Hand-over after the visit to a parts distributor.

They want a low, self-driving robot that drives in under a loaded pallet, lifts it off a station and carries it away. Forklifts now do these runs among people on foot. They will run the fleet themselves and their own two mechanics will repair it. We should plan for 120 robots a year.

**The load:** 425 kg with its pallet, on a Euro pallet (1200 × 800 mm) or on a half pallet (800 × 600 mm) at either end. Its centre can be 0.5 m above the pallet's underside.

**The stations exist already.** Ledges hold the pallet's underside 400 mm above the floor. They reach 70 mm in under each long side, which leaves 660 mm between them. There is 350 mm clear height below them and 950 mm between the posts. The pallet must rise at least 50 mm off the ledges, within 10 s.

**Driving:**
- 2 m/s loaded, and ramps of 2%.
- A stop from 2 m/s within 2 m. The floor is clean, dry concrete with a measured friction of 0.65.
- A turn on the spot inside a 1.8 m circle.
- Dry indoor use, 5 to 40 °C.

**People:** it must notice them on every side, also while it carries a pallet. ISO 3691-4 applies.

**Power:** 48 V, to suit their chargers. Four hours of work between charges, and a full charge within one hour, unattended.

**Service:** hand tools and a 250 kg hoist. The empty robot may weigh 210 kg at most, and nothing taken off in service may exceed 45 kg. Battery, fuses and drive tyres must be changed without turning the robot over or working under it.

Our shop and suppliers are those of any builder of industrial trucks: machining, castings, forgings, sheet metal, plastics moulding and forming, printing, rubber, welding, tube work, coating, electronics and wiring.

# The design

**1. What stations and floor demand**

I plan for 175 kg empty, so 600 kg moves. The pieces add up to about 190, which adds 2.5% to the driving forces. A stop at 1.5 m/s² takes 2²/(2 × 1.5) = 1.33 m and leaves room to react. It needs 600 × 1.5 = 900 N at the floor.

The ledges leave 660 mm, so the deck is 620 wide, with 20 free on each side. A Euro pallet's outer runners begin 300 from its middle, so the deck laps them by only 10 mm. A plain Euro pallet therefore stands on its middle runner, and the middle mat must bear all 4170 N.

**2. Grip, both empty and laden**

Two drive wheels at mid-length turn the robot on the spot; a steered wheel at one end would sweep a larger circle. Four castors carry the ends.

- *Rigid frame:* at the foot of a 2% ramp, the drive wheels would hang about 1040 × 0.02/4 = 5 mm in the air.
- *Drive wheels on springs alone:* 900 N at a friction of 0.6 needs 1500 N on them. The empty robot weighs 1717 N, so its castors would keep almost nothing.
- *Chosen:* a rocking bogie on each side joins a drive wheel to a front castor, so grip grows with the load. Its 25 mm pin is 300 ahead of the axle, under the middle of a front half pallet.

A spring pulls each bogie's nose up with 535 N, 245 ahead of the pin. These 131 N m press the drive wheel down. By estimate, a stop then needs a friction of 0.39 with a centred load, and 0.57 at worst, when backing with a rear half pallet.

**3. Wheel drives**

The ramp takes 118 N, rolling at 1.5% takes 88 N and 0.5 m/s² takes 300 N. That is 506 N, or 25 N m a wheel at 100 mm radius.

- A 750 W servo motor with a 15:1 planetary gearbox gives 29 N m rated at 229 rpm (2.4 m/s), and 70 at peak.
- The stop needs 45 N m. The gearbox is rated at 55, and the 4 N m spring brake holds 60 at the wheel.
- The hub runs in two 6007 bearings, so the gearbox carries no wheel load. With 1.6 kN on the tyre, the outer bearing sees 1.6 × 51/25 = 3.3 kN.

**4. Lifting 160 mm from a 315 mm robot**

Load and deck (about 39 kg) weigh 4.55 kN. A scissor with 600 mm arms, folded to 100 mm, would need 4.55/tan 9.6° = 27 kN to start.

I use two cross shafts with four 120 mm cranks, whose rollers run in slots under the deck. A ball screw pushes an 80 mm lever set square to the cranks. The ram then moves two thirds of the deck's travel at every height, and its force stays near 4.55 × 1.5 = 6.8 kN.

- The 5 mm lead at 90% efficiency needs 6.0 N m. The 20:1 gearbox is rated at 40.
- The motor needs about 0.3 N m before gearbox losses; 400 W at 3000 rpm gives 1.27. Its brake holds the deck.
- At 18.7 mm/s the stroke takes 8.6 s.
- Two tie links keep the shafts in step. With a rear half pallet, nearly the whole load passes through them.
- The front shaft swells from 35 to 45 mm at the push levers. Half the ram's force bends it there by up to 3.4 kN × 180 mm = 612 N m, or 68 MPa; at 35 mm it would be (45/35)³ = 2.1 times that.

**5. A deck that stays level and traps no fingers**

Two 25 mm posts guide the deck in short acetal liners. One liner is slotted across the robot, so the posts can't fight each other. A steel band hangs under the deck's rim, and an apron slides inside it. At full lift the apron still reaches 2.5 mm into the hood's opening.

**6. Seeing under a pallet**

Scanners on top would be covered by the load. A slot 35 mm high runs round the robot, from 117 to 152 above the floor. Two 270° scanners hang into it at opposite corners and together see all round.

The bumper below rolls 20 mm each way. Its switches trip after 4 mm. From 0.15 m/s, braking takes 7.5 mm and an assumed 50 ms of reaction another 7.5. Of the 16 left that spares 1, so the reaction must be measured, and the speed cut if it is slower. Down a ramp, at 1.3 m/s², the two take 16.2 mm, so the speed must be cut to 0.14 m/s there.

**7. Frame and skins**

Two 4 mm S355 webs are the main beams. Bulkheads, floors, sills and shelf are slotted or welded to them. All are laser-cut, which needs no dies at 120 sets a year.

The hood is one ABS piece, pressure-formed from 4 mm sheet, because that gives its creases their 4 mm radius. Bumper shells and skirts are vacuum-formed. The four pieces between the shells are printed in PA12. Rivet holes of 5 mm on 4.1 mm rivets let the plastic grow.

**8. Power and cables**

A 48 V, 40 Ah battery feeds a 63 A breaker, a contactor and a fused power board; these three stand on the shelf under the hood. Two copper pads in the front of the slot take the dock's current; a second contactor cuts off the plus pad until docked. A rear socket takes a hand charger.

Most control cables run on the shelf, above the scan plane. Slack loops serve bogies, actuator and bumper. The bumper lamps' loops lie in a trough, away from tyre and floor.

**Making**

- *Laser, with bending where needed:* chassis plates, deck tray, guards, brackets, levers.
- *Sawn:* deck tubes, trunnion beam, hood rails.
- *Turned:* shafts, hubs, pins, posts, iron wheel centres. Natural rubber tyres are moulded onto the centres.
- *Milled:* guide blocks, thrust housing, lenses.
- *After welding:* pivot cheeks, trunnion lugs and push levers are reamed in line, since welding moves them.
- *Bought:* motors, gearboxes, bearings, castors, ball screw, battery, sensors, controls, matting.

**Assembly**

1. Weld and coat chassis, bogie arms and deck.
2. Build the bogies, raise them into the chassis, pin them and tension their springs.
3. Fit power tray, shafts, cranks, actuator, links and guides.
4. Fit sensors and docking pads, hang the bumper, then fit controls, battery and harnesses.
5. Lower the deck and bolt it to its tracks with eight screws.
6. Plug in the hood's one lead, lower it over the deck and fit four screws.

**Service**

With the hood off, breaker and fuses are in reach. With hood rail and wheel arch also off, a wheel is drawn off its hub and lifted out. Its screws need a short hex key from above. In an opening of 200 mm the 200 mm tyre would have no play, so the shelf's is 210 long, which leaves 5 at each end; the wheel arch covers it. Between hub and shelf, a 32 mm wide wheel would have only 1 mm of play, so it is 30 wide, which leaves 3. The deck comes off for the battery. Hoisting hooks pass through the deck's slots into holes in the webs; at about 190 kg, the robot suits the 250 kg hoist.

**Check against the brief**

| Target | Verdict |
|---|---|
| 425 kg | Met by the lift's rating: 6.0 kN against 4.55. Frame to be load-tested; fatigue at the lift shafts' welds and keyways to be worked out |
| Euro pallet, centre 0.5 m up | Missed for a plain Euro pallet that isn't centred, see below. Half pallets: the buyer must be asked how their runners lie; on runners along the robot, they would rock too |
| 350 clear height, 950 between posts | Met: 315 and 860 |
| 50 off the ledges, within 10 s | Met: 475 − 400 = 75; 8.6 s |
| 2 m/s, 2% ramp | Met: 2.4 m/s; 25 of 29 N m |
| Stop within 2 m | 1.33 m plus reaction on the level. Down a 2% ramp the worst stop needs up to 0.57 × 1018/900 = 0.64 of the floor's 0.65, so it must ease to 1.3 m/s² (1.54 m). To be tested with half pallets |
| 1.8 m circle | Met: 2 × √(385² + 700²) = 1.60 m |
| 48 V, charge in 1 h | 48 V met. 40 Ah at a steady 53 A takes 45 min; how far the current falls off near full is to be tested. Whether their chargers can feed the pads 55 V and 53 A unattended is to be asked |
| Four hours' work | 80% of 1920 Wh lasts 5 h at an assumed 310 W; to be tested |
| People noticed on every side | Two scanners below the pallet cover the full circle; their fields are to be tested |
| ISO 3691-4, 5 to 40 °C | To be tested |
| 210 kg empty | 175 specified; the pieces add up to about 190. To be weighed |
| 45 kg in service | Met by estimate: deck 39, battery 21 |
| Service from above | Met for battery, fuses and tyres. Drive motors come out through the belly |

**Weak spots, all still open**

- A plain Euro pallet rocks if its load's centre is 72 mm off, or at 9.81 × 72/500 = 1.4 m/s² sideways. The manual must therefore demand that it be taken up centred, and the controller must hold curves to 0.7 m/s², which leaves 36 mm for a load that is still off centre. The deck must be widened by strips screwed along its top edges, and matting carried to their rims, so that the outer runners bear too; the steel band below can't move out, as the wheel arch stands 2 mm from it. How the 30 mm between runner and ledge divide into lap and play has to be worked out from the docking error; the strips come off before the hood, and must stay 25 mm above it to spare fingers.
- With the full load on a front half pallet, braking above about 0.6 m/s² lets the chassis nod 1.25° onto its buffers. Grip and buffer load must be worked out for that stop; if the grip fails, that stop must be eased, and if the buffers fail, larger ones must be fitted.
- On a dusty floor, the worst stop will slide: it needs 0.57, and the 0.65 was measured on clean concrete. The manual must therefore demand that the lanes be kept swept, to which the buyer has yet to agree. The other stops must be tried on dust.
- The shelf is only 28 mm wide beside each drive wheel. It must be tested under full load and against a kerb.
- The battery's breaker is reached only with the hood off. From outside, the key opens the battery's own contactor; if ISO 3691-4 asks for more, the breaker must move to the rear panel.
- Driven against its upper stop at peak force, the ram may bend the plate that holds its gland. The switches must stop it first, and the plate must be thickened in case one fails.

The model that follows doesn't have the wider deck yet. I hold back its release for that, as the wider deck protects people.

design.py (build123d, millimetres) builds the pieces and their assembly, and ends with product, the parts list, where each made piece names the folder of its shop programs. Its other words: bodies: what moves as one, the first standing still; joins: how the copies of a body hold; joints: a tree, each at 0 in the pose drawn; stops: copies that meet at the end of a range; loops: pins that close a linkage; couples: gears, screws, belts and cables; followers: pushed along until they touch; rolls: how it runs on the floor; springs: their two ends; order: each copy with the way it comes from, and how far; show: about six seconds of the product at work; along: threaded on before the wire is fixed; carries: the load of its use; yearly: how many are made in a year; spec: the ratings, loads, sizes and flows of such a product; drives: what moves each axis; tools: tool points with their payload; harnesses: wires and cables with their ends, holds and runs, cut to length. Part 1 of 5:

FILE: design.py
"""GoPal 400 pallet robot: x to its right, y forward, z up; deck down."""
import math
from functools import cache
from itertools import pairwise

from build123d import *


# Bumper (half sizes in x and y)
BUMPER_X, BUMPER_Y, BUMPER_CORNER = 430, 700, 45
SKIRT_Z, BAND_Z0, BAND_Z1, BUMPER_Z = 29, 50, 82, 111
BUMPER_BEVEL, BUMPER_LIP, BUMPER_DRAFT = 25, 25, 2
BUMPER_WALL = 2.5
SIDE_GAP_IN, SIDE_GAP_OUT, END_GAP_IN, END_GAP_OUT = 100, 143, 81, 89
SKIRT_X0, SKIRT_Y0, SKIRT_Y1, SKIRT_END = 397, 470, 645, 605
BRIDGE_X, BRIDGE_NOSE_X, BAR_Y, BAR_NOSE_Y = 403, 414, 674, 688
LAMP_Z, CORNER_LENS, BAR_LENS = 66, (47, 17), (148, 17)

# Scanner slot and hood
SILL_Z, SHELF_Z, PLATE_T = 114, 152, 3
WAIST_X, WAIST_Y, WAIST_T = 355, 610, 2
SCANNER_AT = (355, 615)
HOOD_X, HOOD_Y, HOOD_CORNER, HOOD_Z = 404, 676, 45, 270
HOOD_Z0 = SHELF_Z + PLATE_T
HOOD_DRAFT, HOOD_BEVEL, FACET_BEVEL, HOOD_GAP = 1.5, 7, 5, 0.6
CREASE_R, VALLEY_R, INNER_R = 4, 10, 2  # the last is that of a crease on the side away from the tool
HOOD_WALL, HOOD_TRIM = 2.75, 10  # mean wall from 4 mm sheet, and what is trimmed off the rim
HOOD_WALL_MAX = 2.8  # what is fixed inside the hood allows for this
FACET_TURN, FACET_SLOPE = 35, 45
STOP_AT, STOP_WINDOW = (352, 638, 240), [(0, -43), (42, 24), (-42, 24)]
SIDE_RECESS = (147, 112, 17)  # half length outside, half length inside, depth
END_RECESS = (100, 92, 15)
END_DIP, SIDE_DIP, END_DIP_X = (44, 11), (22, 6), 104  # the top slopes down to each recess: length and depth
KEY_BOSS = (25, 11, 16)  # arches over key and front lamp: half width at its foot and at its crown, radius of its shoulders
NOTCH_Z, REAR_NOTCH, FRONT_NOTCH = 194, (172, 160), (218, 192)
VENT, VENT_Z, BAFFLE_X, SLIT_X, SLIT_Z = (138, 106), 173, 380, 300, 159
PANEL_Y, PANEL_T, KEY_Z, CONTROL_Z = 654, 2, 241, 178
BUTTON_X, SOCKET_X = 110, -66
PANEL_SCREWS = {-1: (-171, 171), 1: (-177, 0, 177)}  # rear and front
CAMERAS = [(0, -1, 166), (-110, 1, 178), (110, 1, 166)]  # x, end, z
PAD_X, PAD_SIZE, PAD_T, INSULATOR_T = 205, (105, 28), 3, 2
PAD_STUDS = [(-42, 12.4, 16.5), (0, 6.4, 13.5), (42, 6.4, 13.5)]  # place, and the insulators' hole and collar; the first is the terminal
PAD_STUD_L, SLEEVE_D, SLEEVE_BORE, SLEEVE_L, LUG_WASHER_T = 25, 12, 6.4, 11, 1.5

# Deck
DECK_X, DECK_Y, DECK_Z, RIM_Z = 310, 600, 311, 278
DECK_T = 2.5
DECK_GAP, OPENING_R, STROKE, CORNER_MITRE = 2.5, 4.5, 160, 25
EYE_AT, EYE_SIZE = (168, 303), (56, 28)
MAT_T, STUD_H, STUD_D, STUD_PITCH = 2.8, 1.2, 23, 30
MIDDLE_MAT = [(63, 310), (122, 574)]  # one quarter of its outline
OUTER_MAT = [(310, 142), (580, 222), (556, 296)]  # y and x, one half
CORNER_PAD = [(315, 538), (387, 538), (387, 566), (284, 638), (272, 638), (272, 605), (315, 605)]
SIDE_PAD = [(50, 315), (50, 330), (27, 355)]  # y and x, one half
GUARD_X, GUARD_Y = 306, 596  # the bare band under the deck's rim
GUARD_Z, GUARD_T, GUARD_LIP = 203, 1, 14
APRON_X, APRON_Y, APRON_Z, APRON_H, APRON_T, APRON_LIP = GUARD_X - 2.5, GUARD_Y - 2.5, 200, 105, 1.5, 9  # telescopes inside the guard
HANGER_X, HANGER_Y, HANGER_Z, HANGER_T, HANGER_W, HANGER_LIPS = APRON_X - 11, APRON_Y - 11, 209, 2, 50, (23, 8.5)
APRON_DROP = APRON_Z + APRON_H - APRON_T - HANGER_Z - HANGER_T
POST_AT, POST_HOLE = (339, 562), 13  # the hood can grow under its washers

# Chassis
SIDES = (-1, 1)
FLOOR_Z = 30
BAY_Z = FLOOR_Z + PLATE_T
WEB_X, WEB_T, WEB_Y, WEB_Z = 174, 4, 600, 276
WEB_OUT = WEB_X + WEB_T
SILL_X, SHELF_X, SHELF_Y, TONGUE_AT, TONGUE_W = 341, 305, 575, (275, -202), 24
SLOT_Z = (SILL_Z + PLATE_T + SHELF_Z) / 2
BULKHEAD_T, LAP_Z, SLOT_PLAY = 4, 90, 0.1
MOTOR_GAP, BELLY_T, BELLY_SCREW = 56, 2, (140, 68)
CROSS_BEAM, CROSS_BEAM_Z = (60, 40, 3), 120
CASTOR_BEAM_H, CASTOR_BEAM_T, CASTOR_PLATE_T = 50, 5, 8
TAB, TAB_T, BUFFER_D, BUFFER_H = 36, 6, 25, 15
TIE_SLOT_L, TIE_BRIDGE = 10, 7
CLINCH_D, STUD_L = 6.4, 15  # shank of an M5 press-in nut, length of the press-in studs
CLEAT = (26, 34, 3, 20)  # foot, height, thickness, width
CAMERA_SIZE, CAMERA_SCREW, BRACKET_SCREW, BRACKET_T = (90, 20, 23), 22.5, (18, 25), 1.5
HOOD_POST = (13, 6, 14)  # across flats, thread, its depth
SPIGOT_D, RAIL, HOOD_RIB_X, WASHER_T = 10, (25, 25, 2), 200, 1.6
LEDGE_Z = HOOD_Z - HOOD_WALL - 0.2
CAMERA_Y = PANEL_Y - 0.5 - CAMERA_SIZE[2]
COLLAR_H, LEGEND_T, LEGEND_LAP, PANEL_LAP = 0.95, 3, 4, 6
LEGEND_Z = -HOOD_WALL - 0.1
SCANNER_W, SCANNER_SCREW, SCANNER_FOOT = 70, (15, 30), (24, 15)

# Bumper suspension and lamps
# The switches lose their targets after 4 mm, at about 50 N. The other 16 mm stop the laden robot from the 0.15 m/s
# to which it is held wherever the scanners' fields are cut back: 7.5 mm to react, 7.5 mm to brake.
BUMPER_TRAVEL = 20
BOW_X, BOW_Y, BOW_R, BOW = 389, 659, 60, (20, 15, 2)  # centre line and tube of the bumper's frame
BOW_Z, CARRIER_T = BUMPER_Z - BUMPER_WALL - BOW[1], 4
CARRIER_Z = BOW_Z - CARRIER_T
SKIRT_LAP, SKIRT_DRAFT, END_CAP_Y = 9, 1, 673
SLIDE_X, SLIDE_Y, SLIDE_Z, SLIDE_T, SLIDE_W, SLIDE_BAR = 353, 628, 82, 4, 20, (40, 6)
GUIDE_Z, GUIDE_D, GUIDE_FLANGE, GUIDE_ROLLER_D = SLIDE_Z + SLIDE_T + 0.3, 9, 26, 14
LONG_GUIDE, CROSS_GUIDE, FEELER_AT, FEELER_GAP, FEELER_L = (310, 395), (360, 315), (335, 180), 0.7, 22
FEELER_REACH = SILL_Z + PLATE_T - CARRIER_Z - STUD_L - FEELER_GAP
REST_T, REST_TIP, REST_SCREWS, GLIDE = 12, 655, [(579, 71), (591, 47)], (40, 20, 5)
SHELL_RIVETS, BRIDGE_RIVET = [(BOW_X, 140), (BOW_X, 350), (BOW_X, 560), (150, BOW_Y)], 45
RIVET_D, RIVET_HOLE = 4.1, 5  # as set in the frame; the plastic can grow under the large head
BOW_RIVETS = [*SHELL_RIVETS, (BOW_X, BRIDGE_RIVET), (BRIDGE_RIVET, BOW_Y)]  # one quarter
BOBBIN_H, BOBBIN_GROOVE, BOBBIN_D, BOBBIN_ROOT = 16, 12.5, 15, 11
SPRING_D, SPRING_WIRE, SPRING_COILS, SPRING_FREE = 17, 2.2, 22, 51
SPRING_LENGTH = round(math.dist(LONG_GUIDE, CROSS_GUIDE) - BOBBIN_D - 0.1, 1)
LENS_R, LENS_RIM, LENS_SEAT, LENS_DEPTH, LENS_POCKET = 2.2, 3, BUMPER_WALL + 0.1, 9, 3.5
LENS_EAR, LENS_PILOT, LAMP_HOLE = 6.5, 1.7, 2.7
TROUGH_Y, TROUGH_Z, TROUGH_SIZE, TROUGH_T, TROUGH_SCREW, TROUGH_TIE_X = -206, 52, (202, 144, 26), 2, (50, 16), 80

# Wheels and bogies
WHEEL_D, WHEEL_W, WHEEL_X, RIM_D = 200, 30, 325, 170  # with its arch off, a wheel is drawn 10 off its hub and lifts out between deck and shelf
AXLE_Z = WHEEL_D / 2
ARCH_X, ARCH_W, ARCH_R, ARCH_SLOPE, ARCH_FEET, ARCH_SCREW = 346, 38, 119, 55, [(10, 196), (17, 100)], (358, 40)
CASTOR_AT, CASTOR_H, CASTOR_D, TRAIL, CASTOR_TOP, CASTOR_HOLES = (265, 520), 128, 100, 32, (84, 104), (30, 40)
ARM_X, ARM_T, ARM_TOP = 255, 10, 112  # the motors stand 36 apart, and each is free of its gearbox after 30
BOGIE_X = ARM_X + ARM_T / 2
# The pivots lie under the middle of a front half pallet. Beyond them, the chassis lands on buffers over the front castors.
PIVOT_Y, PIVOT_Z, PIVOT_D, BOGIE_SWING = 300, 80, 25, (-1.5, 1.25)  # the foot or crest of a 2.5% ramp takes 0.9 degrees
# A spring pulls each bogie's nose up with 535 N, and so presses its drive wheel down. The stop at 1.5 m/s2 then takes a friction
# of 0.39 with the rated load centred, and 0.57 at worst, backing with it on a rear half pallet; the floor must give 0.6.
PRELOAD_AT, PRELOAD_D, PRELOAD_WIRE, PRELOAD_COILS, PRELOAD_FREE, PRELOAD_LENGTH = (210, 545), 32, 4.5, 9, 90, 66
PRELOAD_ROD, SEAT_D, SEAT_T, SEAT_SPIGOT, SEAT_BORE, SPRING_CAP_BORE = (10, 140), 36, 4, (22, 6), 16, 10.5
BOSS_D, BOSS_L, BUSH_D, BUSH_L, BUSH_FLANGE = 45, 70, 28, 20, 1.5
CHEEK_GAP, CHEEK_T, CHEEK_H, CHEEK_TAIL = 37, 6, 70, 44  # driven inward, the pin frees its bogie 4.5 short of the battery
CHEEK_XS = (BOGIE_X - CHEEK_GAP - CHEEK_T, BOGIE_X + CHEEK_GAP)
KEEPER_X, KEEPER_T, KEEPER_SCREW = CHEEK_XS[1] + CHEEK_T, 4, (14, -22)
BULKHEAD_YS, BULKHEAD_Z = (126, 234), 170
BOGIE_STOP_Y = BULKHEAD_YS[0] - (BULKHEAD_T + TAB) / 2
BOGIE_TAB_Z = round(ARM_TOP - (PIVOT_Y - BOGIE_STOP_Y + BUFFER_D / 2) * math.tan(math.radians(BOGIE_SWING[0])) + BUFFER_H, 1)
NOSE_STOP_Y, NOSE_BUFFER = SHELF_Y - TAB / 2, (30, 10)
AXLE_PCD, AXLE_PILOT, HOUSING_D, HOUSING_FLANGE = 100, 80, 78, 8
WHEEL_BEARING, BEARING_XS = (35, 62, 14), (267, 292)  # 6007
ENCODER_X = (BEARING_XS[0] + WHEEL_BEARING[2] + BEARING_XS[1]) / 2
HUB_X0, HUB_X1, HUB_FLANGE, HUB_PILOT, WHEEL_PCD, WHEEL_WEB = 259, 316, 7, 36, 56, 9
DRIVE_RATIO, DRIVE_SHAFT, DRIVE_KEY, HUB_KEYWAY, DRIVE_STUB = 15, 20, 6, 12.8, 56  # DIN 6885; 62 MPa on the key at 70 N m
DRIVE_GEARBOX_L, DRIVE_MOTOR_L = 108, 129

# Lift
SHAFT_YS, SHAFT_Z, SHAFT_D, JOURNAL_D = (-425, 215), 240, 35, 30
BELLY_D, BELLY_X, BELLY_TAPER = 45, 80, 45
CRANK_R, LEVER_R, LEVER_T = 120, 80, 10
CRANK_SWING = math.degrees(math.asin(STROKE / 2 / CRANK_R))
ROLLER_DY, ROLLER_Z, ROLLER_D = math.sqrt(CRANK_R ** 2 - (STROKE / 2) ** 2), SHAFT_Z - STROKE / 2, 32
PIN_DY, PIN_Z = -STROKE / 2 * LEVER_R / CRANK_R, SHAFT_Z - ROLLER_DY * LEVER_R / CRANK_R
FLANGE_BOLTS, FLANGE_T = 58.5, 13  # UCFL206
FLANGE_PINS = [(-42, -15), (42, -15)]  # spring pins fix the distance between the shafts
SHOULDER_X, CRANK_X, CRANK_HUB, CRANK_T = 180, 218, 25, 14
SHAFT_END = CRANK_X + CRANK_HUB - 0.5
CRANK_ENDS, CRANK_STEP, END_THREAD = (28, 16), 34, (10, 20)
KEY_W, KEY_H, KEY_L, KEYSEAT, CRANK_KEYWAY = 8, 7, 24, 4, 18.3  # DIN 6885
TIE_LEVER_X, PUSH_LEVER_X, LINK_X, LINK_T = 139, 10.7, 150, 8
SWITCH_Y, FLAG_H = -268, 24
SWITCH_YS = (SWITCH_Y, SWITCH_Y - 2 * PIN_DY)
TRACK_X, TRACK_T, TRACK_L, TRACK_SCREW = 245, 15, 94, (30, 29)
TRACK_YS = [y + (CRANK_R + ROLLER_DY) / 2 for y in SHAFT_YS]
TRACK_SLOT = (CRANK_R - ROLLER_DY + ROLLER_D + 9, ROLLER_D + 0.2)
LEG_T, TUBE, SPAR, RIB_YS = 5, (40, 25, 2), (25, 25, 2), (-562, -265, 0, 265, 562)
SPAR_X = TRACK_X + TRACK_T + LEG_T + SPAR[0] / 2
FRAME_Z = DECK_Z - DECK_T - TUBE[1]
HANGER_SCREW, HANGER_YS, RIVET_NUT_D = (HANGER_X - SPAR_X, 15), (-450, 0, 450), 6
GUIDE_AT, GUIDE_BLOCK_Z, GUIDE_BLOCK_H, GUIDE_SCREWS, POST_D, GUIDE_BORE = (200, -110), 214, 44, (30, 13), 25, 32
GUIDE_W, GUIDE_FOOT, GUIDE_NECK, POST_BOSS_H, POST_THREAD, DISC_T = 76, 13, 22, 28, 22, 4
LINER_Z, LINER_T, LINER_BORE, LINER_FLOAT, LINER_SCREW, LINER_THREAD = GUIDE_BLOCK_Z + GUIDE_BLOCK_H, 12, POST_D + 0.25, 3, (16, 16), (5, 10)
POST_Z0, POST_Z1 = LINER_Z - STROKE - 10, DECK_Z - DECK_T - POST_BOSS_H
HOOK_HOLE, HOOK_Z, GROMMET_AT, GROMMET_D = 18, 257, (85, 225), 30

# Lift actuator, measured forward from its trunnions
TRUNNION_Y, LUG_X, LUG_T = -127, 68, 10
TRUNNION_D, TRUNNION_L, TRUNNION_SEAT, TRUNNION_THREAD = 16, 30, 18, (12, 21)  # the shoulders bear in H7 seats: 70 MPa with the rated load
THRUST_SIZE, THRUST_Z0, THRUST_Z1, THRUST_FACE, THRUST_SCREWS = (134, 64), -58, 21, 24, (39, 15)
THRUST_BEARING = (17, 40, 12)  # 7203 B
THRUST_SEAT = THRUST_Z1 - 2 * THRUST_BEARING[2]
THRUST_PASSAGE, THRUST_LIP, COUPLING_ROOM, THRUST_THREAD, LIFT_PILOT = 33, 8, 38, 14, 40
CAP_T, CAP_SPIGOT, ADAPTER_SIZE, ADAPTER_T, COUPLING_Z, COUPLING_L, LIFT_KEY = 4, 4, (96, 64), 10, -60, 40, 5
RAM_L = SHAFT_YS[1] + PIN_DY - TRUNNION_Y
ROD_END_L, ROD_END_W, PUSH_TUBE_L, NUT_PCD, LEAD = 42, 17, 160, 51, 5
NUT_Z = RAM_L - ROD_END_L - PUSH_TUBE_L
PUSH_D, PUSH_FLANGE, BARREL, PISTON_L = 35, 12, (63, 68), 35
GLAND_L, GLAND_LIP, GLAND_BORE = 30, 4, 39
GLAND_Z = round(NUT_Z + PUSH_FLANGE - 2 * PIN_DY, 1)  # the push tube's flange meets the gland at full lift
BARREL_L, GREASE_HOLE_Z = GLAND_Z + GLAND_L - GLAND_LIP - THRUST_FACE - CAP_T, 54
TIE_PLATE_SIZE, TIE_PLATE_T, TIE_ROD_L, TIE_ROD_IN = (96, 56), 8, 240, 11
LIFT_RATIO, LIFT_GEARBOX_L, LIFT_MOTOR_L, LIFT_PCD = 20, 85, 118, 52
LIFT_GEARBOX_Z = THRUST_Z0 - ADAPTER_T

# Electrics: the middle of each unit's base, its size and its screws
BOARD_T, THICK_BOARD_T, STANDOFF_H, STANDOFF_D, EAR_T = 1.6, 2.4, 12, 4.2, 3
TRAY_AT, TRAY_SIZE, TRAY_T, TRAY_STUDS = (0, -347), (320, 334), 5, [(-110, -192), (110, -192), (-85, -505), (10, -505)]
TRAY_Z = BAY_Z + TRAY_T
BATTERY_AT, BATTERY_SIZE, BATTERY_EARS = (0, 434), (240, 276, 225), [(-131, -85), (131, -85), (-131, 115), (131, 115)]
SERVO_ATS, SERVO_SIZE, SERVO_EARS = [(-68, -255), (68, -255), (96, -470)], (100, 75, 32), [(-55, 0), (55, 0)]
CONVERTER_AT, CONVERTER_SIZE, CONVERTER_EARS = (-80, -550), (110, 46, 35), [(-61, 0), (61, 0)]
RESISTOR_ATS, RESISTOR_SIZE, RESISTOR_EARS = [(-120, -375), (-25, -375), (-70, -460)], (28, 66, 26), [(-20, -18), (20, 18)]
BREAKER_AT, BREAKER_SIZE, BREAKER_EARS = (-372, 505), (40, 76, 32), [(0, -44), (0, 44)]
CONTACTOR_ATS, CONTACTOR_TURNS, CONTACTOR_H, CONTACTOR_EARS = [(-368, 390, HOOD_Z0), (147, 480, BAY_Z)], (-60, 0), 52, [(0, -28), (0, 28)]
POWER_BOARD_AT, POWER_BOARD_SIZE, POWER_BOARD_SCREW = (-368, 235), (160, 56), (75, 23)
POWER_TERMINALS, TERMINAL_H = {"J1": (64, -11), "J2": (64, 10), "J3": (-16, 20)}, 7
HOOD_SOCKET_AT, HOOD_SOCKET_SIZE, HOOD_SOCKET_EARS = (368, 400), (32, 30, 18), [(-22, 0), (22, 0)]
IO_BOARD_AT, IO_BOARD_SIZE, IO_BOARD_SCREW = (368, -245), (180, 56), (85, 23)
COMPUTER_AT, COMPUTER_SIZE, COMPUTER_EARS = (-368, -450), (52, 140, 84), [(0, -77), (0, 77)]
ROUTER_AT, ROUTER_SIZE, ROUTER_EARS = (-368, -205), (50, 84, 28), [(0, -48), (0, 48)]
SAFETY_AT, SAFETY_SIZE, SAFETY_EARS = (368, -445), (52, 135, 42), [(0, -74), (0, 74)]
SOUNDER_AT, SOUNDER_EARS = (368, 255), [(0, -29), (0, 29)]
EYE_Z, EYE_SCREWS = 222, [(-6, -12.7), (-6, 12.7)]


def sin(a):
    return math.sin(math.radians(a))


def cos(a):
    return math.cos(math.radians(a))


def four(x, y):
    return [(x, y), (-x, y), (-x, -y), (x, -y)]


def ring_of(pcd, count, start=0):
    return [(pcd / 2 * cos(start + 360 * k / count), pcd / 2 * sin(start + 360 * k / count)) for k in range(count)]


def both_sides(half):
    """An outline from its right half."""
    return [*half, *[(-x, y) for x, y in half[::-1]]]


def all_round(quarter):
    """An outline from its first quadrant."""
    half = both_sides(quarter)
    return [*half, *[(-x, -y) for x, y in half]]


def at(point, z=(0, 0, 1), x=None):
    """The place of a piece whose own z and x point the given ways."""
    return Plane(point, x or ((0, 1, 0) if abs(z[0]) > 0.9 else (1, 0, 0)), z).location


def flat(normal, point):
    """A plane face as its outward normal and its distance from the origin."""
    n = Vector(normal).normalized()
    return n, n.dot(Vector(point))


def bevel(a, b, size):
    n = a[0] + b[0]
    return n.normalized(), (a[1] + b[1] - size) / n.length


def is_sharp(edge, part):
    a, b = [face.normal_at(edge @ 0.5) for face in part.faces() if edge in face.edges()]
    return a.get_angle(b) > 1


def faceted(faces, inset, low, high):
    """The block from low to high, cut back to each of the faces moved in by inset."""
    with BuildPart() as body:
        with Locations(low):
            Box(*(Vector(high) - Vector(low)), align=Align.MIN)
        for n, d in faces:
            split(bisect_by=Plane(n * (d - inset), z_dir=n), keep=Keep.BOTTOM)
    return body.part


def turned(*profile):
    """A round body from its half section, as (diameter, z)."""
    with BuildPart() as body:
        with BuildSketch(Plane.XZ):
            Polygon(*[(d / 2, z) for d, z in profile], align=None)
        revolve(axis=Axis.Z)
    return body.part


def ring(bore, outside, z0, z1):
    return turned((bore, z0), (outside, z0), (outside, z1), (bore, z1))


def angle(foot, high, t, length):
    """Sheet with one bend along y, of one thickness inside radius: the foot lies along +x, the upright along +z."""
    with BuildPart() as sheet:
        with BuildSketch(Plane.XZ) as section:
            Polygon((0, 0), (foot, 0), (foot, t), (t, t), (t, high), (0, high), align=None)
            fillet(section.vertices().sort_by_distance((t, t, 0))[0], t)
            fillet(section.vertices().sort_by_distance((0, 0, 0))[0], 2 * t)
        extrude(amount=length / 2, both=True)
    return sheet.part


def circles(points, d, mode=Mode.ADD):
    with Locations(points):
        Circle(d / 2, mode=mode)


def holes(points, d):
    circles(points, d, Mode.SUBTRACT)


def box_tube(w, h, wall, length):
    with BuildPart() as tube:
        with BuildSketch(Plane.YZ):
            RectangleRounded(w, h, 1.5 * wall)
            RectangleRounded(w - 2 * wall, h - 2 * wall, 0.5 * wall, mode=Mode.SUBTRACT)
        extrude(amount=length / 2, both=True)
    return tube.part


def other_hand(piece):
    with BuildPart() as twin:
        add(piece)
        mirror(about=Plane.YZ, mode=Mode.REPLACE)
    return twin.part


ON_FLOOR = (Align.CENTER, Align.CENTER, Align.MIN)
UP, DOWN, AHEAD, BACK, RIGHT, LEFT = (0, 0, 1), (0, 0, -1), (0, 1, 0), (0, -1, 0), (1, 0, 0), (-1, 0, 0)

# ---- Hood

FACET_NORMAL = Vector(sin(FACET_TURN) * sin(FACET_SLOPE), cos(FACET_TURN) * sin(FACET_SLOPE), cos(FACET_SLOPE))
STOP_PLANES = [Plane((sx * STOP_AT[0], sy * STOP_AT[1], STOP_AT[2]), (-sy * cos(FACET_TURN), sx * sin(FACET_TURN), 0),
                     (sx * FACET_NORMAL.X, sy * FACET_NORMAL.Y, FACET_NORMAL.Z)) for sx, sy in four(1, 1)]
KEY_Y = HOOD_Y - END_RECESS[2] - (KEY_Z - HOOD_Z0) * sin(HOOD_DRAFT)
KEY_PLANE, BEACON_PLANE = [Plane((0, s * KEY_Y, KEY_Z), (-s, 0, 0), (0, s, sin(HOOD_DRAFT))) for s in (-1, 1)]
STOP_HOLE, KEY_HOLE = 16.2, 22.3


@cache
def hood_body(wall=0):
    """The hood's outside as it is formed, before its rim is trimmed; given its wall, the room in it."""
    def upright(x, y, foot):
        return flat((x, y, math.hypot(x, y) * lean), (*foot, HOOD_Z0))

    def slope(way, foot, length, depth):
        return flat(Vector(way) * depth + (0, 0, length), Vector(way) * (foot - (HOOD_Z - HOOD_Z0) * lean) + (0, 0, HOOD_Z - depth))

    lean, bottom = math.tan(math.radians(HOOD_DRAFT)), HOOD_Z0 - HOOD_TRIM
    (side_out, side_in, side_deep), (end_out, end_in, end_deep), (foot, crown, shoulder) = SIDE_RECESS, END_RECESS, KEY_BOSS
    valleys = [(HOOD_X - side_deep, side_in), (end_in, HOOD_Y - end_deep)]
    top, facet = flat(UP, (0, 0, HOOD_Z)), flat(FACET_NORMAL, STOP_AT)
    side, end, corner = upright(1, 0, (HOOD_X, 0)), upright(0, 1, (0, HOOD_Y)), upright(1, 1, (HOOD_X, HOOD_Y - HOOD_CORNER))
    strips = [*[bevel(top, face, HOOD_BEVEL) for face in (side, end)], *[bevel(facet, face, FACET_BEVEL) for face in (side, end, corner, top)]]
    side_dip = [slope(RIGHT, HOOD_X - side_deep, *SIDE_DIP), bevel(top, upright(side_out - side_in, -side_deep, (HOOD_X, side_out)), HOOD_BEVEL)]
    end_dip = [slope(AHEAD, HOOD_Y - end_deep, *END_DIP), flat((-1, 0, 1), (END_DIP_X, 0, HOOD_Z)), flat((END_DIP[1], 0, foot - crown), (crown, 0, HOOD_Z))]
    with BuildPart() as body:
        with BuildSketch(Plane.XY.offset(bottom)) as plan:
            Polygon(*all_round([valleys[0], (HOOD_X, side_out), (HOOD_X, HOOD_Y), (end_out, HOOD_Y), valleys[1]]), align=None)
            fillet([v for v in plan.vertices() if (round(abs(v.X), 3), round(abs(v.Y), 3)) in valleys], VALLEY_R)
            offset(amount=HOOD_TRIM * lean - wall, kind=Kind.INTERSECTION)
        extrude(amount=HOOD_Z - wall - bottom)
        draft(body.faces().sort_by(Axis.Z)[1:-1], Plane.XY.offset(bottom), HOOD_DRAFT)
        add(faceted([facet, corner, *strips], wall, (0, 0, bottom), (BUMPER_X, BUMPER_Y, RIM_Z)), mode=Mode.INTERSECT)
        for faces in (side_dip, end_dip):
            with BuildPart(mode=Mode.SUBTRACT) as dip:
                add(faceted([(-n, -d) for n, d in faces], -wall, (0, -1, bottom), (HOOD_X + 5, HOOD_Y + 5, RIM_Z)))
                fillet([edge for edge in dip.edges() if sum(abs(n.dot(edge.center()) - d + wall) < 0.001 for n, d in faces) == 2], VALLEY_R + wall)
        fillet(body.edges().sort_by_distance((crown, KEY_Y - END_DIP[0] / 2, HOOD_Z))[0], shoulder - wall)
        fillet([edge for edge in body.edges() if min(edge.center() - (0, 0, bottom)) > 0.1 and is_sharp(edge, body.part)], INNER_R if wall else CREASE_R)
        mirror(about=Plane.YZ)
        mirror(about=Plane.XZ)
    return body.part


def notch(low, high, top):
    """A cut-out in the hood's rim, by its half widths at the rim and at its top."""
    return both_sides([(low, HOOD_Z0 - 1), (low, HOOD_Z0), (high, top)])


def stop_window():
    with BuildSketch() as window:
        Polygon(*STOP_WINDOW, align=None)
        fillet(window.vertices().group_by(Axis.Y)[-1], 9)
        fillet(window.vertices().sort_by(Axis.Y)[0], 16)
    return window.sketch


def make_hood():
    """Formed in one piece."""
    outside, room = hood_body(), hood_body(HOOD_WALL)
    with BuildPart() as hood:
        add(outside)
        add(room, mode=Mode.SUBTRACT)
        split(bisect_by=Plane.XY.offset(HOOD_Z0 + HOOD_GAP))
        with BuildSketch(Plane.XY.offset(HOOD_Z)):
            RectangleRounded(2 * (DECK_X + DECK_GAP), 2 * (DECK_Y + DECK_GAP), OPENING_R)
            circles(four(*POST_AT), POST_HOLE)
        extrude(amount=-2 * HOOD_WALL, mode=Mode.SUBTRACT)
        for widths, way in ((REAR_NOTCH, 1), (FRONT_NOTCH, -1)):
            with BuildSketch(Plane.XZ):
                Polygon(*notch(*widths, NOTCH_Z), align=None)
                Polygon(*notch(SLIT_X + 4, SLIT_X, SLIT_Z), align=None)
            extrude(amount=way * BUMPER_Y, mode=Mode.SUBTRACT)
        with BuildSketch(Plane.YZ):
            Polygon(*notch(*VENT, VENT_Z), align=None)
        extrude(amount=BUMPER_X, both=True, mode=Mode.SUBTRACT)
        for facet in STOP_PLANES:
            with BuildSketch(facet):
                add(stop_window())
            extrude(amount=HOOD_WALL + 1, both=True, mode=Mode.SUBTRACT)
        with Locations(KEY_PLANE, BEACON_PLANE):
            Cylinder(KEY_HOLE / 2, 4 * HOOD_WALL, mode=Mode.SUBTRACT)
    return hood.part


# ---- Bumper

SHELL_X0, SHELL_Y0 = BUMPER_X - BUMPER_BEVEL - BUMPER_LIP, BUMPER_Y - BUMPER_BEVEL - BUMPER_LIP
SIDE_CAP, SKIRT_TOP = (SIDE_GAP_OUT - SIDE_GAP_IN, -BUMPER_BEVEL), BAND_Z0 + SKIRT_LAP


@cache
def shell_body(inset, bottom):
    """The front right quarter of the bumper as it is formed, before its middle is routed out."""
    lean, rise = sin(BUMPER_DRAFT), BUMPER_BEVEL / (BUMPER_Z - BAND_Z1)
    tip = (BUMPER_X, BUMPER_Y - BUMPER_CORNER), (BUMPER_X - BUMPER_CORNER, BUMPER_Y)
    faces = [flat((0, 0, 1), (0, 0, BUMPER_Z)),
             flat((1, 0, lean), (*tip[0], BAND_Z0)), flat((0, 1, lean), (*tip[1], BAND_Z0)), flat((1, 1, math.sqrt(2) * lean), (*tip[0], BAND_Z0)),
             flat((1, 0, rise), (*tip[0], BAND_Z1 - 1)), flat((0, 1, rise), (*tip[1], BAND_Z1 - 1)), flat((1, 1, 2 * rise), (*tip[0], BAND_Z1 - 0.6)),
             flat((*SIDE_CAP, 50 * lean), (BUMPER_X, SIDE_GAP_OUT, BAND_Z0)),
             flat((-BUMPER_BEVEL, END_GAP_OUT - END_GAP_IN, 26 * lean), (END_GAP_OUT, BUMPER_Y, BAND_Z0)),
             flat((-2, -1, 1), (SHELL_X0 - 30, SIDE_GAP_IN - 30, BUMPER_Z))]
    return faceted(faces, inset, (-100, -100, bottom), (BUMPER_X + 10, BUMPER_Y + 10, SHELF_Z))


def shell_trim():
    """What is routed out of a formed quarter."""
    with BuildSketch() as waste:
        Polygon((-110, -110), (BUMPER_X + 20, -110), (BUMPER_X + 20, SIDE_GAP_IN), (SHELL_X0, SIDE_GAP_IN), (SHELL_X0, SHELL_Y0 - 70),
                (SHELL_X0 - 70, SHELL_Y0), (END_GAP_OUT, SHELL_Y0), (END_GAP_OUT, END_CAP_Y), (-110, END_CAP_Y), align=None)
        fillet(waste.vertices().filter_by_position(Axis.X, 0, SHELL_X0), 9)
    return waste.sketch


CORNER_PLANES = [Plane((sx * (BUMPER_X - BUMPER_CORNER / 2), sy * (BUMPER_Y - BUMPER_CORNER / 2), LAMP_Z), (-sy, sx, 0),
                       (sx, sy, math.sqrt(2) * sin(BUMPER_DRAFT))).offset(-(LAMP_Z - BAND_Z0) * sin(BUMPER_DRAFT)) for sx, sy in four(1, 1)]
BAR_PLANES = [Plane((0, s * BAR_NOSE_Y, LAMP_Z + 1), (-s, 0, 0), (0, s, 0)) for s in SIDES]


@cache
def make_right_shell():
    outside, room, waste = shell_body(0, BAND_Z0), shell_body(BUMPER_WALL, SKIRT_Z), shell_trim()
    with BuildPart() as shell:
        add(outside)
        add(room, mode=Mode.SUBTRACT)
        extrude(waste, SHELF_Z, mode=Mode.SUBTRACT)
        with BuildSketch(CORNER_PLANES[0]):
            RectangleRounded(*CORNER_LENS, LENS_R)
        extrude(amount=2 * BUMPER_WALL, both=True, mode=Mode.SUBTRACT)
        with Locations([(x, y, BUMPER_Z) for x, y in SHELL_RIVETS]):
            Hole(RIVET_HOLE / 2, 2 * BUMPER_WALL)
    return shell.part


def make_left_shell():
    return other_hand(make_right_shell())


@cache
def skirt_body(inset, top):
    """The dish from which a skirt is routed. Its upright rim laps inside the shell, and is bonded there."""
    rise, lean = BUMPER_BEVEL / (BAND_Z0 - SKIRT_Z), sin(SKIRT_DRAFT)
    seat, corner = BUMPER_WALL + SKIRT_LAP * sin(BUMPER_DRAFT), Vector(BUMPER_X, SIDE_GAP_OUT, SKIRT_TOP)
    faces = [flat(DOWN, (0, 0, SKIRT_Z)), flat((1, 0, -rise), (BUMPER_X, 0, BAND_Z0)), flat((-1, 0, -rise), (SHELL_X0 - 50, 0, BAND_Z0)),
             flat((0, BAND_Z0 - SKIRT_Z, SKIRT_Y0 - SKIRT_Y1), (0, SKIRT_Y1, BAND_Z0)),
             *[flat(way - (0, 0, lean), corner - way * seat) for way in (Vector(RIGHT), Vector(SIDE_CAP).normalized())]]
    return faceted(faces, inset, (0, -100, 0), (BUMPER_X + 20, BUMPER_Y + 50, top))


@cache
def make_right_skirt():
    outside, room = skirt_body(0, SKIRT_TOP), skirt_body(BUMPER_WALL, SKIRT_TOP + 1)
    with BuildPart() as skirt:
        add(outside)
        add(room, mode=Mode.SUBTRACT)
        with Locations((SKIRT_X0, SIDE_GAP_IN, 0)):
            Box(100, SKIRT_END - SIDE_GAP_IN, 100, align=Align.MIN, mode=Mode.INTERSECT)
    return skirt.part


def make_left_skirt():
    return other_hand(make_right_skirt())


def bridge(face, nose, heights, gap_in, gap_out, reach, rivet_at):
    """The recessed piece between two bumper quarters, facing +y. heights: its lower edge, and the four corners of its nose."""
    back = rivet_at - 9
    root, tip = [gap_out + (y - reach) * (gap_out - gap_in) / BUMPER_BEVEL - 1.5 for y in (reach - BUMPER_BEVEL, nose - BUMPER_WALL)]
    with BuildPart() as piece:
        with BuildSketch(Plane.YZ):
            outline = Polygon((back - 20, heights[0] - 20), (face, heights[0] - 20), (face, heights[1]), (nose, heights[2]), (nose, heights[3]),
                              (face, heights[4]), (face, BUMPER_Z), (back - 20, BUMPER_Z), align=None)
            offset(outline, -BUMPER_WALL, kind=Kind.INTERSECTION, mode=Mode.SUBTRACT)
        extrude(amount=gap_out, both=True)
        with BuildSketch(Plane.XY.offset(heights[0])):
            Polygon(*both_sides([(root, back), (root, reach - BUMPER_BEVEL), (tip, nose - BUMPER_WALL), (tip, nose + 1)]), align=None)
            holes([(s * BRIDGE_RIVET, rivet_at) for s in SIDES], RIVET_HOLE)
        extrude(amount=BUMPER_Z, mode=Mode.INTERSECT)
    return piece.part


def make_side_bridge():
    return bridge(BRIDGE_X, BRIDGE_NOSE_X, (SKIRT_Z + 1, 44, 52, 80, 88), SIDE_GAP_IN, SIDE_GAP_OUT, BUMPER_X, BOW_X)


def make_light_bar_housing():
    with BuildPart() as housing:
        add(bridge(BAR_Y, BAR_NOSE_Y, (44, 47, 52, 82, 96), END_GAP_IN, END_GAP_OUT, BUMPER_Y, BOW_Y))
        with BuildSketch(BAR_PLANES[1]):
            RectangleRounded(BAR_LENS[0] + 0.4, BAR_LENS[1] + 0.4, LENS_R)
        extrude(amount=-2 * BUMPER_WALL, mode=Mode.SUBTRACT)
    return housing.part


def lens_rim(size):
    return size[0] + 2 * LENS_EAR, size[1] + 2 * LENS_RIM


def lens_screws(size):
    return [(s * (size[0] / 2 + LENS_RIM), 0) for s in SIDES]


def lens(size):
    """Its face fills the window; its rim is bonded behind the wall, and the lamp board is screwed over its pocket."""
    with BuildPart() as glass:
        with BuildSketch():
            RectangleRounded(size[0] - 0.4, size[1] - 0.4, LENS_R)
        extrude(amount=-LENS_SEAT)
        with BuildSketch(Plane.XY.offset(-LENS_SEAT)):
            RectangleRounded(*lens_rim(size), LENS_R)
            holes(lens_screws(size), LENS_PILOT)
        extrude(amount=LENS_SEAT - LENS_DEPTH)
        with BuildSketch(Plane.XY.offset(-LENS_DEPTH)):
            RectangleRounded(size[0] - 1, size[1] - 1, 3.5)
        extrude(amount=LENS_POCKET, mode=Mode.SUBTRACT)
    return glass.part


def make_corner_lens():
    return lens(CORNER_LENS)


def make_bar_lens():
    return lens(BAR_LENS)


def board(size, screws, t, hole=3.2):
    with BuildPart() as pcb:
        with BuildSketch():
            RectangleRounded(*size, LENS_R)
            holes(screws, hole)
        extrude(amount=t)
    return pcb.part


def make_corner_lamp_board():
    return board(lens_rim(CORNER_LENS), lens_screws(CORNER_LENS), BOARD_T, LAMP_HOLE)


def make_light_bar_board():
    return board(lens_rim(BAR_LENS), lens_screws(BAR_LENS), BOARD_T, LAMP_HOLE)


def make_bumper_bow():
    """Two of these, welded end to end, are the frame to which shells and bridges are riveted."""
    (w, h, wall), z = BOW, BOW_Z + BOW[1] / 2
    with BuildPart() as bow:
        with BuildLine(Plane.XY.offset(z)):
            FilletPolyline(*both_sides([(BOW_X, 0), (BOW_X, BOW_Y)]), radius=BOW_R)
        with BuildSketch(Plane.XZ), Locations((BOW_X, z)):
            RectangleRounded(w, h, 1.5 * wall)
            RectangleRounded(w - 2 * wall, h - 2 * wall, 0.5 * wall, mode=Mode.SUBTRACT)
        sweep()
        with Locations([(x, y, BOW_Z + h) for x, y in both_sides(BOW_RIVETS)]):
            Hole(RIVET_D / 2, 2 * wall)
    return bow.part


def make_bumper_lug():
    """Welded under a bow, it carries one guide and the target of one switch."""
    outer, inner, (fx, fy), (bx, by) = BOW_X + BOW[0] / 2 - 4, BOW_X - BOW[0], FEELER_AT, CROSS_GUIDE
    with BuildPart() as lug:
        with BuildSketch() as plan:
            Polygon((outer, fy - 25), (outer, by + 40), (bx - 14, by + 12), (bx - 14, by - 12), (inner, by - 30), (inner, fy + 18), (fx - 10, fy + 10), (fx - 10, fy - 10), align=None)
            fillet(plan.vertices(), 4)
            holes([CROSS_GUIDE], 6.6)
            holes([FEELER_AT], 6)
        extrude(amount=CARRIER_T)
    return lug.part


def make_slide_rail():
    """Two rails and two bars are welded into the cross slide. It rolls lengthwise along the chassis' guides, while the bumper's guides roll across it."""
    (ax, ay), (bx, by), x = LONG_GUIDE, CROSS_GUIDE, SLIDE_X + SLIDE_W
    half = [(x, by - 45), (bx + 36, by - 20), (bx + 36, by + 20), (x, by + 60), (x, SLIDE_Y), (SLIDE_X - 25, SLIDE_Y), (SLIDE_X - 25, SLIDE_Y - 6), (SLIDE_X, SLIDE_Y - 35),
            (SLIDE_X, ay + 55), (ax - 17, ay + 28), (ax - 17, ay - 28), (bx - 36, by + 25), (bx - 36, by - 20), (SLIDE_X, by - 40)]
    with BuildPart() as rail:
        with BuildSketch() as plan:
            Polygon(*half, *[(a, -b) for a, b in half[::-1]], align=None)
            fillet(plan.vertices().filter_by_position(Axis.Y, 1 - SLIDE_Y, SLIDE_Y - 1), 6)
            for (a, b), turn in ((LONG_GUIDE, 90), (CROSS_GUIDE, 0)):
                with Locations([(a, s * b) for s in SIDES]):
                    SlotOverall(2 * BUMPER_TRAVEL + GUIDE_ROLLER_D + 0.2, GUIDE_ROLLER_D + 0.4, rotation=turn, mode=Mode.SUBTRACT)
        extrude(amount=SLIDE_T)
    return rail.part


def make_slide_bar():
    with BuildPart() as bar:
        Box(2 * (SLIDE_X + SLIDE_W), *SLIDE_BAR)
    return bar.part


def guide_bush(high):
    d = GUIDE_D - 0.1
    return turned((6.2, -SLIDE_T - 0.3), (d - 0.6, -SLIDE_T - 0.3), (d, -SLIDE_T), (d, 0), (GUIDE_FLANGE, 0), (GUIDE_FLANGE, high), (6.2, high))


def make_guide_roller():
    return ring(GUIDE_D, GUIDE_ROLLER_D, 0, SLIDE_T)


def make_bumper_rest():
    """Bolted to the end of a web; the cross slide's end glides on it, and a foot on the bumper bears on it."""
    top, low, back = SLIDE_Z - 0.1, BAY_Z + 4, REST_SCREWS[0][0] - 11
    with BuildPart() as rest:
        with BuildSketch() as plan:
            Polygon((back, low), (WEB_Y + 4, low), (REST_TIP, top - 14), (REST_TIP, top), (back, top), align=None)
            fillet(plan.vertices(), 3)
            holes(REST_SCREWS, 6.6)
        extrude(amount=REST_T)
    return rest.part


def make_long_guide():
    return guide_bush(SILL_Z - GUIDE_Z)


def make_short_guide():
    return guide_bush(CARRIER_Z - GUIDE_Z)


def make_spring_bobbin():
    """Carries the cross slide on its flange; a spring's eye lies in its groove."""
    a, b = BOBBIN_GROOVE - 0.6 * SPRING_WIRE, BOBBIN_GROOVE + 0.6 * SPRING_WIRE
    return turned((6.2, 0), (GUIDE_FLANGE, 0), (GUIDE_FLANGE, 3), (BOBBIN_D, 3), (BOBBIN_D, a), (BOBBIN_ROOT, a), (BOBBIN_ROOT, b), (BOBBIN_D, b), (BOBBIN_D, BOBBIN_H), (6.2, BOBBIN_H))


def make_bumper_spring():  # drawn and measured without its two hooks, which lie round the bobbins
    return ring(SPRING_D - 2 * SPRING_WIRE, SPRING_D, 0, SPRING_LENGTH)


# ---- Mats and legend plates

def studded(outline, radius, grid, cutouts=None):
    """Coin-pattern matting off the roll, knife-cut to its outline; grid is the middle of one stud."""
    with BuildSketch() as plan:
        Polygon(*outline, align=None)
        fillet(plan.vertices(), radius)
        if cutouts:
            add(cutouts, mode=Mode.SUBTRACT)
    size = plan.sketch.bounding_box().size
    with BuildSketch() as coins:
        with Locations(grid), GridLocations(STUD_PITCH, STUD_PITCH, *(2 * int(v / STUD_PITCH / 2) + 5 for v in (size.X, size.Y))):
            Circle(STUD_D / 2)
        add(plan.sketch, mode=Mode.INTERSECT)
    with BuildPart() as mat:
        extrude(plan.sketch, MAT_T, dir=UP)
        extrude([f for f in coins.faces() if f.area > 20], MAT_T + STUD_H, dir=UP)
    return mat.part


def make_middle_mat():
    return studded(all_round(MIDDLE_MAT), 12, (0, 0))


def make_outer_mat():
    with BuildSketch() as eyes:
        with Locations([(s * EYE_AT[1], EYE_AT[0] - 10) for s in SIDES]):
            SlotOverall(EYE_SIZE[0] + 22, EYE_SIZE[1] + 2, rotation=90)
    return studded(both_sides(OUTER_MAT), 12, (0, 220), eyes.sketch)


@cache
def make_right_corner_pad():
    with BuildSketch() as screw:
        with Locations(POST_AT):
            Circle(9.5)
    return studded(CORNER_PAD, 5, POST_AT, screw.sketch)


def make_left_corner_pad():
    return other_hand(make_right_corner_pad())


def make_side_pad():
    return studded(both_sides(SIDE_PAD), 5, (0, 328))


def make_stop_plate():
    """Bonded behind the window in a corner facet, it carries the stop button."""
    with BuildPart() as plate:
        with BuildSketch():
            with Locations((0, LEGEND_LAP / 2)):  # clear of the blend under the facet
                add(stop_window())
            offset(amount=LEGEND_LAP)
            holes([(0, 0)], STOP_HOLE)
        extrude(amount=LEGEND_T)
    return plate.part

def end_panel(end, half):
    with BuildPart() as panel:
        with BuildSketch():
            with Locations((0, SHELF_Z)):
                RectangleRounded(2 * (half + PANEL_LAP), NOTCH_Z + 8 - SHELF_Z, 2, align=(Align.CENTER, Align.MIN))
            holes([(x, CONTROL_Z) for x in PANEL_SCREWS[end]], 5.5)
            for x, side, z in CAMERAS:
                if side == end:
                    with Locations((x, z - 1)):
                        RectangleRounded(82, 16 if z == CONTROL_Z else 10, 2, mode=Mode.SUBTRACT)
            if end < 0:
                holes([(s * BUTTON_X, CONTROL_Z) for s in SIDES], 19.3)
                holes([(SOCKET_X, CONTROL_Z)], KEY_HOLE)
        extrude(amount=PANEL_T)
    return panel.part


def make_rear_panel():
    return end_panel(-1, REAR_NOTCH[0])


def make_front_panel():
    return end_panel(1, FRONT_NOTCH[0])


def make_docking_pad():
    """Half-hard copper; its three steel studs are pressed in flush."""
    with BuildPart() as pad:
        with BuildSketch():
            RectangleRounded(*PAD_SIZE, 3)
            holes([(x, 0) for x, *_ in PAD_STUDS], 6)
        extrude(amount=PAD_T)
    return pad.part


def make_pad_sleeve():
    """Carries the current from the pad to the cable lug. The stud only clamps the three, through a conical washer and with no plastic between."""
    return ring(SLEEVE_BORE, SLEEVE_D, 0, SLEEVE_L)


def make_pad_insulator():
    """One on each side of the wall; their collars centre the pad's studs in its holes."""
    with BuildPart() as block:
        with BuildSketch():
            RectangleRounded(PAD_SIZE[0] + 4, PAD_SIZE[1] + 1, 3)
        extrude(amount=INSULATOR_T)
        for x, hole, collar in PAD_STUDS:
            with Locations((x, 0)):
                Cylinder(collar / 2, INSULATOR_T + COLLAR_H, align=ON_FLOOR)
                Hole(hole / 2)
    return block.part


# ---- Chassis weldment

def around(middle, offsets):
    return [(middle[0] + x, middle[1] + y) for x, y in offsets]


def tie_slots(t, places=(Location(),)):
    """A cable tie passes through a pair of slots, as wide as the sheet is thick."""
    with Locations(*places), GridLocations(0, TIE_BRIDGE + t, 1, 2):
        SlotOverall(TIE_SLOT_L, t, mode=Mode.SUBTRACT)


def ties_on(piece, plane):
    """Where the ties of all copies of a piece lie in its sketch."""
    found = set()
    for host, place, _ in TIES.values():
        if host.startswith(piece):
            point, along = plane.to_local_coords(place.position), plane.to_local_coords(Plane(place).x_dir)
            found.add((round(point.X, 3), round(point.Y, 3), round(math.degrees(math.atan2(along.Y, along.X)))))
    return [Location((x, y), turn) for x, y, turn in sorted(found)]


def floor(end, middle, window, studs, stud_d, screws):
    """The belly plate closes the gap between the two floors, through which the wheel motors come out."""
    with BuildPart() as plate:
        with BuildSketch():
            with Locations((0, end * (WEB_Y + MOTOR_GAP) / 2)):
                RectangleRounded(2 * WEB_OUT + 6, WEB_Y - MOTOR_GAP, 3)
            with Locations(middle):
                RectangleRounded(*window, 15, mode=Mode.SUBTRACT)
            holes([(s * BELLY_SCREW[0], end * BELLY_SCREW[1]) for s in SIDES], CLINCH_D)
            holes(studs, stud_d)
            holes(screws, 3)
        extrude(amount=PLATE_T)
    return plate.part


def make_front_floor():
    return floor(1, BATTERY_AT, (BATTERY_SIZE[0] - 40, BATTERY_SIZE[1] - 40), around(BATTERY_AT, BATTERY_EARS), 6, around(CONTACTOR_ATS[1], CONTACTOR_EARS))


def make_rear_floor():
    return floor(-1, TRAY_AT, (TRAY_SIZE[0] - 10, TRAY_SIZE[1] - 50), TRAY_STUDS, 5, around(CONVERTER_AT, CONVERTER_EARS))


TROUGH_BOLTS = [(TROUGH_Y + s * TROUGH_SCREW[0], TROUGH_Z + TROUGH_SCREW[1]) for s in SIDES]


def make_web():
    beam, beam_z = CASTOR_BEAM_T / 2 + SLOT_PLAY, CASTOR_H + CASTOR_PLATE_T
    ledge = [(WEB_Y, BAY_Z), (WEB_Y, SILL_Z - 11), (WEB_Y + 27, SILL_Z - 6), (WEB_Y + 27, SILL_Z), (WEB_Y, SILL_Z)]  # carries the sill
    with BuildPart() as web:
        with BuildSketch():
            Polygon(*[(-y, z) for y, z in ledge[::-1]], *ledge, (WEB_Y, SHELF_Z), (420, SHELF_Z), (325, WEB_Z), (-497, WEB_Z), (beam - CASTOR_AT[1], WEB_Z - 20),
                    (beam - CASTOR_AT[1], beam_z), (-beam - CASTOR_AT[1], beam_z), (-beam - CASTOR_AT[1], SHELF_Z), (-WEB_Y, SHELF_Z), align=None)
            RectangleRounded(94, 2 * (AXLE_Z + 56), 8, mode=Mode.SUBTRACT)
            with Locations([(y, 0) for y in BULKHEAD_YS]):
                Rectangle(BULKHEAD_T + 2 * SLOT_PLAY, 2 * LAP_Z, mode=Mode.SUBTRACT)
            with Locations([(y, WEB_Z) for y in SHAFT_YS]):
                SlotCenterToCenter(2 * (WEB_Z - SHAFT_Z), SHAFT_D + 4, rotation=90, mode=Mode.SUBTRACT)
            with Locations((312, 95)):  # the bogie's pin is driven out through here
                RectangleRounded(100, 80, 20, mode=Mode.SUBTRACT)
            holes([(s * EYE_AT[1], HOOK_Z) for s in SIDES], HOOK_HOLE)  # for hoisting hooks, through the deck's slots
            holes([GROMMET_AT], GROMMET_D)
            holes([(s * y, z) for s in SIDES for y, z in REST_SCREWS], 6.6)
            holes(TROUGH_BOLTS, 5.5)
            holes([p for y in SHAFT_YS for p in around((y, SHAFT_Z), FLANGE_PINS)], 5)
            holes([(y + s * FLANGE_BOLTS, SHAFT_Z) for y in SHAFT_YS for s in SIDES], 15)
            holes([(TRUNNION_Y, PIN_Z), *[(y + PIN_DY, PIN_Z) for y in SHAFT_YS]], 28)  # ways in for the shoulder screws
            holes(around((GUIDE_AT[1], GUIDE_BLOCK_Z + GUIDE_BLOCK_H / 2), four(*GUIDE_SCREWS)), 6.6)
            holes([(y, PIN_Z + FLAG_H) for y in SWITCH_YS], 12)
            holes([p for s in SIDES for p in around((s * EYE_AT[1], EYE_Z), EYE_SCREWS)], 3)
            tie_slots(WEB_T, ties_on("Web", Plane.YZ))
        extrude(amount=WEB_T)
    return web.part


def make_bulkhead():
    a, b, low, high = ARM_X - 5, ARM_X + ARM_T + 5, PIVOT_Z - 36, BULKHEAD_Z
    ledge = [(SILL_X - 4, SILL_Z - 16), (SILL_X + 7, SILL_Z - 6), (SILL_X + 7, SILL_Z), (SILL_X, SILL_Z)]  # carries the sill
    with BuildPart() as bulkhead:
        with BuildSketch() as plan:
            Polygon(*both_sides([(WEB_OUT + 3, BAY_Z), (WEB_OUT + 25, low), (a, low), (a, ARM_TOP + 7), (b, ARM_TOP + 7), (b, low), (SILL_X - 20, low), *ledge,
                                 (SILL_X, SHELF_Z), (SHELF_X - 2, SHELF_Z), (SHELF_X - 10, high), (WEB_OUT + SLOT_PLAY, high),
                                 (WEB_OUT + SLOT_PLAY, LAP_Z), (WEB_X - SLOT_PLAY, LAP_Z), (WEB_X - SLOT_PLAY, 130)]), align=None)
            fillet(plan.vertices().filter_by_position(Axis.Y, ARM_TOP + 6, ARM_TOP + 8), 6)
            with Locations([(s * 78, 82) for s in SIDES]):
                SlotOverall(125, 48, mode=Mode.SUBTRACT)
            with Locations([(s * (x + CHEEK_T / 2), PIVOT_Z) for s in SIDES for x in CHEEK_XS]):
                Rectangle(CHEEK_T + 2 * SLOT_PLAY, CHEEK_TAIL + 2 * SLOT_PLAY, mode=Mode.SUBTRACT)
        extrude(amount=BULKHEAD_T)
    return bulkhead.part


KEEPER_HOLES = [(s * KEEPER_SCREW[0], KEEPER_SCREW[1]) for s in SIDES]


def make_cheek():
    """Its tail passes through both bulkheads."""
    tail, shoulder = BULKHEAD_YS[0] - BULKHEAD_T / 2 - PIVOT_Y, BULKHEAD_YS[1] + BULKHEAD_T / 2 - PIVOT_Y
    half = [(CHEEK_H / 2, 30), (CHEEK_H / 2, shoulder), (CHEEK_TAIL / 2, shoulder), (CHEEK_TAIL / 2, tail)]
    with BuildPart() as cheek:
        with BuildSketch() as plan:
            Polygon(*[(y, z) for z, y in both_sides(half)], align=None)
            fillet(plan.vertices().group_by(Axis.X)[-1], 12)
            holes([(0, 0)], PIVOT_D)
            holes(KEEPER_HOLES, 6)
        extrude(amount=CHEEK_T)
    return cheek.part


def make_castor_beam():
    with BuildPart() as beam:
        with BuildSketch():
            Polygon(*both_sides([(CASTOR_AT[0] + 35, 0), (CASTOR_AT[0] + 35, 14), (CASTOR_AT[0], 14), (WEB_OUT + 12, CASTOR_BEAM_H)]), align=None)
            tie_slots(CASTOR_BEAM_T, [Pos(0, -CASTOR_H - CASTOR_PLATE_T) * place for place in ties_on("Castor beam", Plane.XZ)])
        extrude(amount=CASTOR_BEAM_T)
    return beam.part


def castor_plate(inboard):
    with BuildPart() as plate:
        with BuildSketch():
            with Locations((-inboard, 0)):
                RectangleRounded(inboard + CASTOR_TOP[0] / 2, CASTOR_TOP[1], 8, align=(Align.MIN, Align.CENTER))
            holes(four(*CASTOR_HOLES), 8)  # 80 x 60 castor pattern
        extrude(amount=CASTOR_PLATE_T)
    return plate.part


def make_front_castor_plate():
    rod = Vector(PRELOAD_AT) - CASTOR_AT
    with BuildPart() as plate:
        add(castor_plate(14 - rod.X))
        with Locations(rod):
            Hole(PRELOAD_ROD[0] / 2)
    return plate.part


def make_rear_castor_plate():  # reaches the web
    return castor_plate(CASTOR_AT[0] - WEB_OUT)


def make_nose_bridge():
    """Spans from web to shelf over a front castor, and carries its buffer and the bogie's spring."""
    x0, x1, (x, y) = WEB_X - 5, SHELF_X + 6, (PRELOAD_AT[0], PRELOAD_AT[1] - NOSE_STOP_Y)
    with BuildPart() as plate:
        with BuildSketch() as plan:
            Polygon((x0, y - 25), (x + 20, y - 25), (x + 39, -TAB / 2), (x1, -TAB / 2), (x1, TAB / 2), (x0, TAB / 2), align=None)
            fillet(plan.vertices(), 3)
            holes([(x, y)], SEAT_SPIGOT[0] + 0.5)
            holes([(CASTOR_AT[0], 0)], 8)
        extrude(amount=CASTOR_PLATE_T)
    return plate.part


def make_trunnion_beam():
    with BuildPart() as beam:
        add(box_tube(*CROSS_BEAM, 2 * WEB_X))
        Cylinder(2.5, CROSS_BEAM[1], align=ON_FLOOR, mode=Mode.SUBTRACT)  # weld vent
    return beam.part


def make_trunnion_lug():
    drop = CROSS_BEAM_Z + CROSS_BEAM[1] / 2 - PIN_Z
    with BuildPart() as lug:
        with BuildSketch() as plan:
            Polygon(*both_sides([(25, drop), (19, 20)]), align=None)
            fillet(plan.vertices().group_by(Axis.Y)[-1], 15)
            holes([(0, 0)], 18)
        extrude(amount=LUG_T)
    return lug.part


def make_buffer_tab():
    with BuildPart() as tab:
        with BuildSketch():
            RectangleRounded(TAB, TAB, 2)
            holes([(0, 0)], 6)
        extrude(amount=TAB_T)
    return tab.part


def make_tie_tab():
    with BuildPart() as tab:
        with BuildSketch():
            RectangleRounded(TAB, TAB, 2)
            tie_slots(PLATE_T)
        extrude(amount=PLATE_T)
    return tab.part


def make_sill():
    """The floor of the scanner slot along one end and one side."""
    x, y = HOOD_X - 1, HOOD_Y - 3
    (ax, ay), (fx, fy) = LONG_GUIDE, FEELER_AT
    lugs = [(SILL_X, ay + 65), (ax - 20, ay + 30), (ax - 20, ay - 30), (SILL_X, ay - 65), (SILL_X, fy + 30), (fx - 13, fy + 12), (fx - 13, fy - 12), (SILL_X, fy - 30)]
    with BuildPart() as sill:
        with BuildSketch() as plan:
            Polygon((-352, -y), (-END_GAP_OUT, -y), (8 - END_GAP_IN, 8 - y), (END_GAP_IN - 8, 8 - y), (END_GAP_OUT, -y), (x - HOOD_CORNER, -y), (x, HOOD_CORNER - y), (x, 622), (SILL_X, 572),
                    *lugs, (SILL_X, 115), (WAIST_X - WAIST_T - 1, 105), (WAIST_X - WAIST_T - 1, -105), (SILL_X, -115), *[(a, -b) for a, b in lugs[::-1]],
                    (SILL_X, -WEB_Y), (-312, -WEB_Y), align=None)
            fillet(plan.vertices(), 8)
            holes([(LONG_GUIDE[0], s * LONG_GUIDE[1]) for s in SIDES], 6.6)
            holes([(FEELER_AT[0], s * FEELER_AT[1]) for s in SIDES], 8)
        extrude(amount=PLATE_T)
    return sill.part


def make_rear_waist():
    return angle(2 * WAIST_Y - 35, 2 * WAIST_X - 42, WAIST_T, SHELF_Z - SILL_Z - PLATE_T)
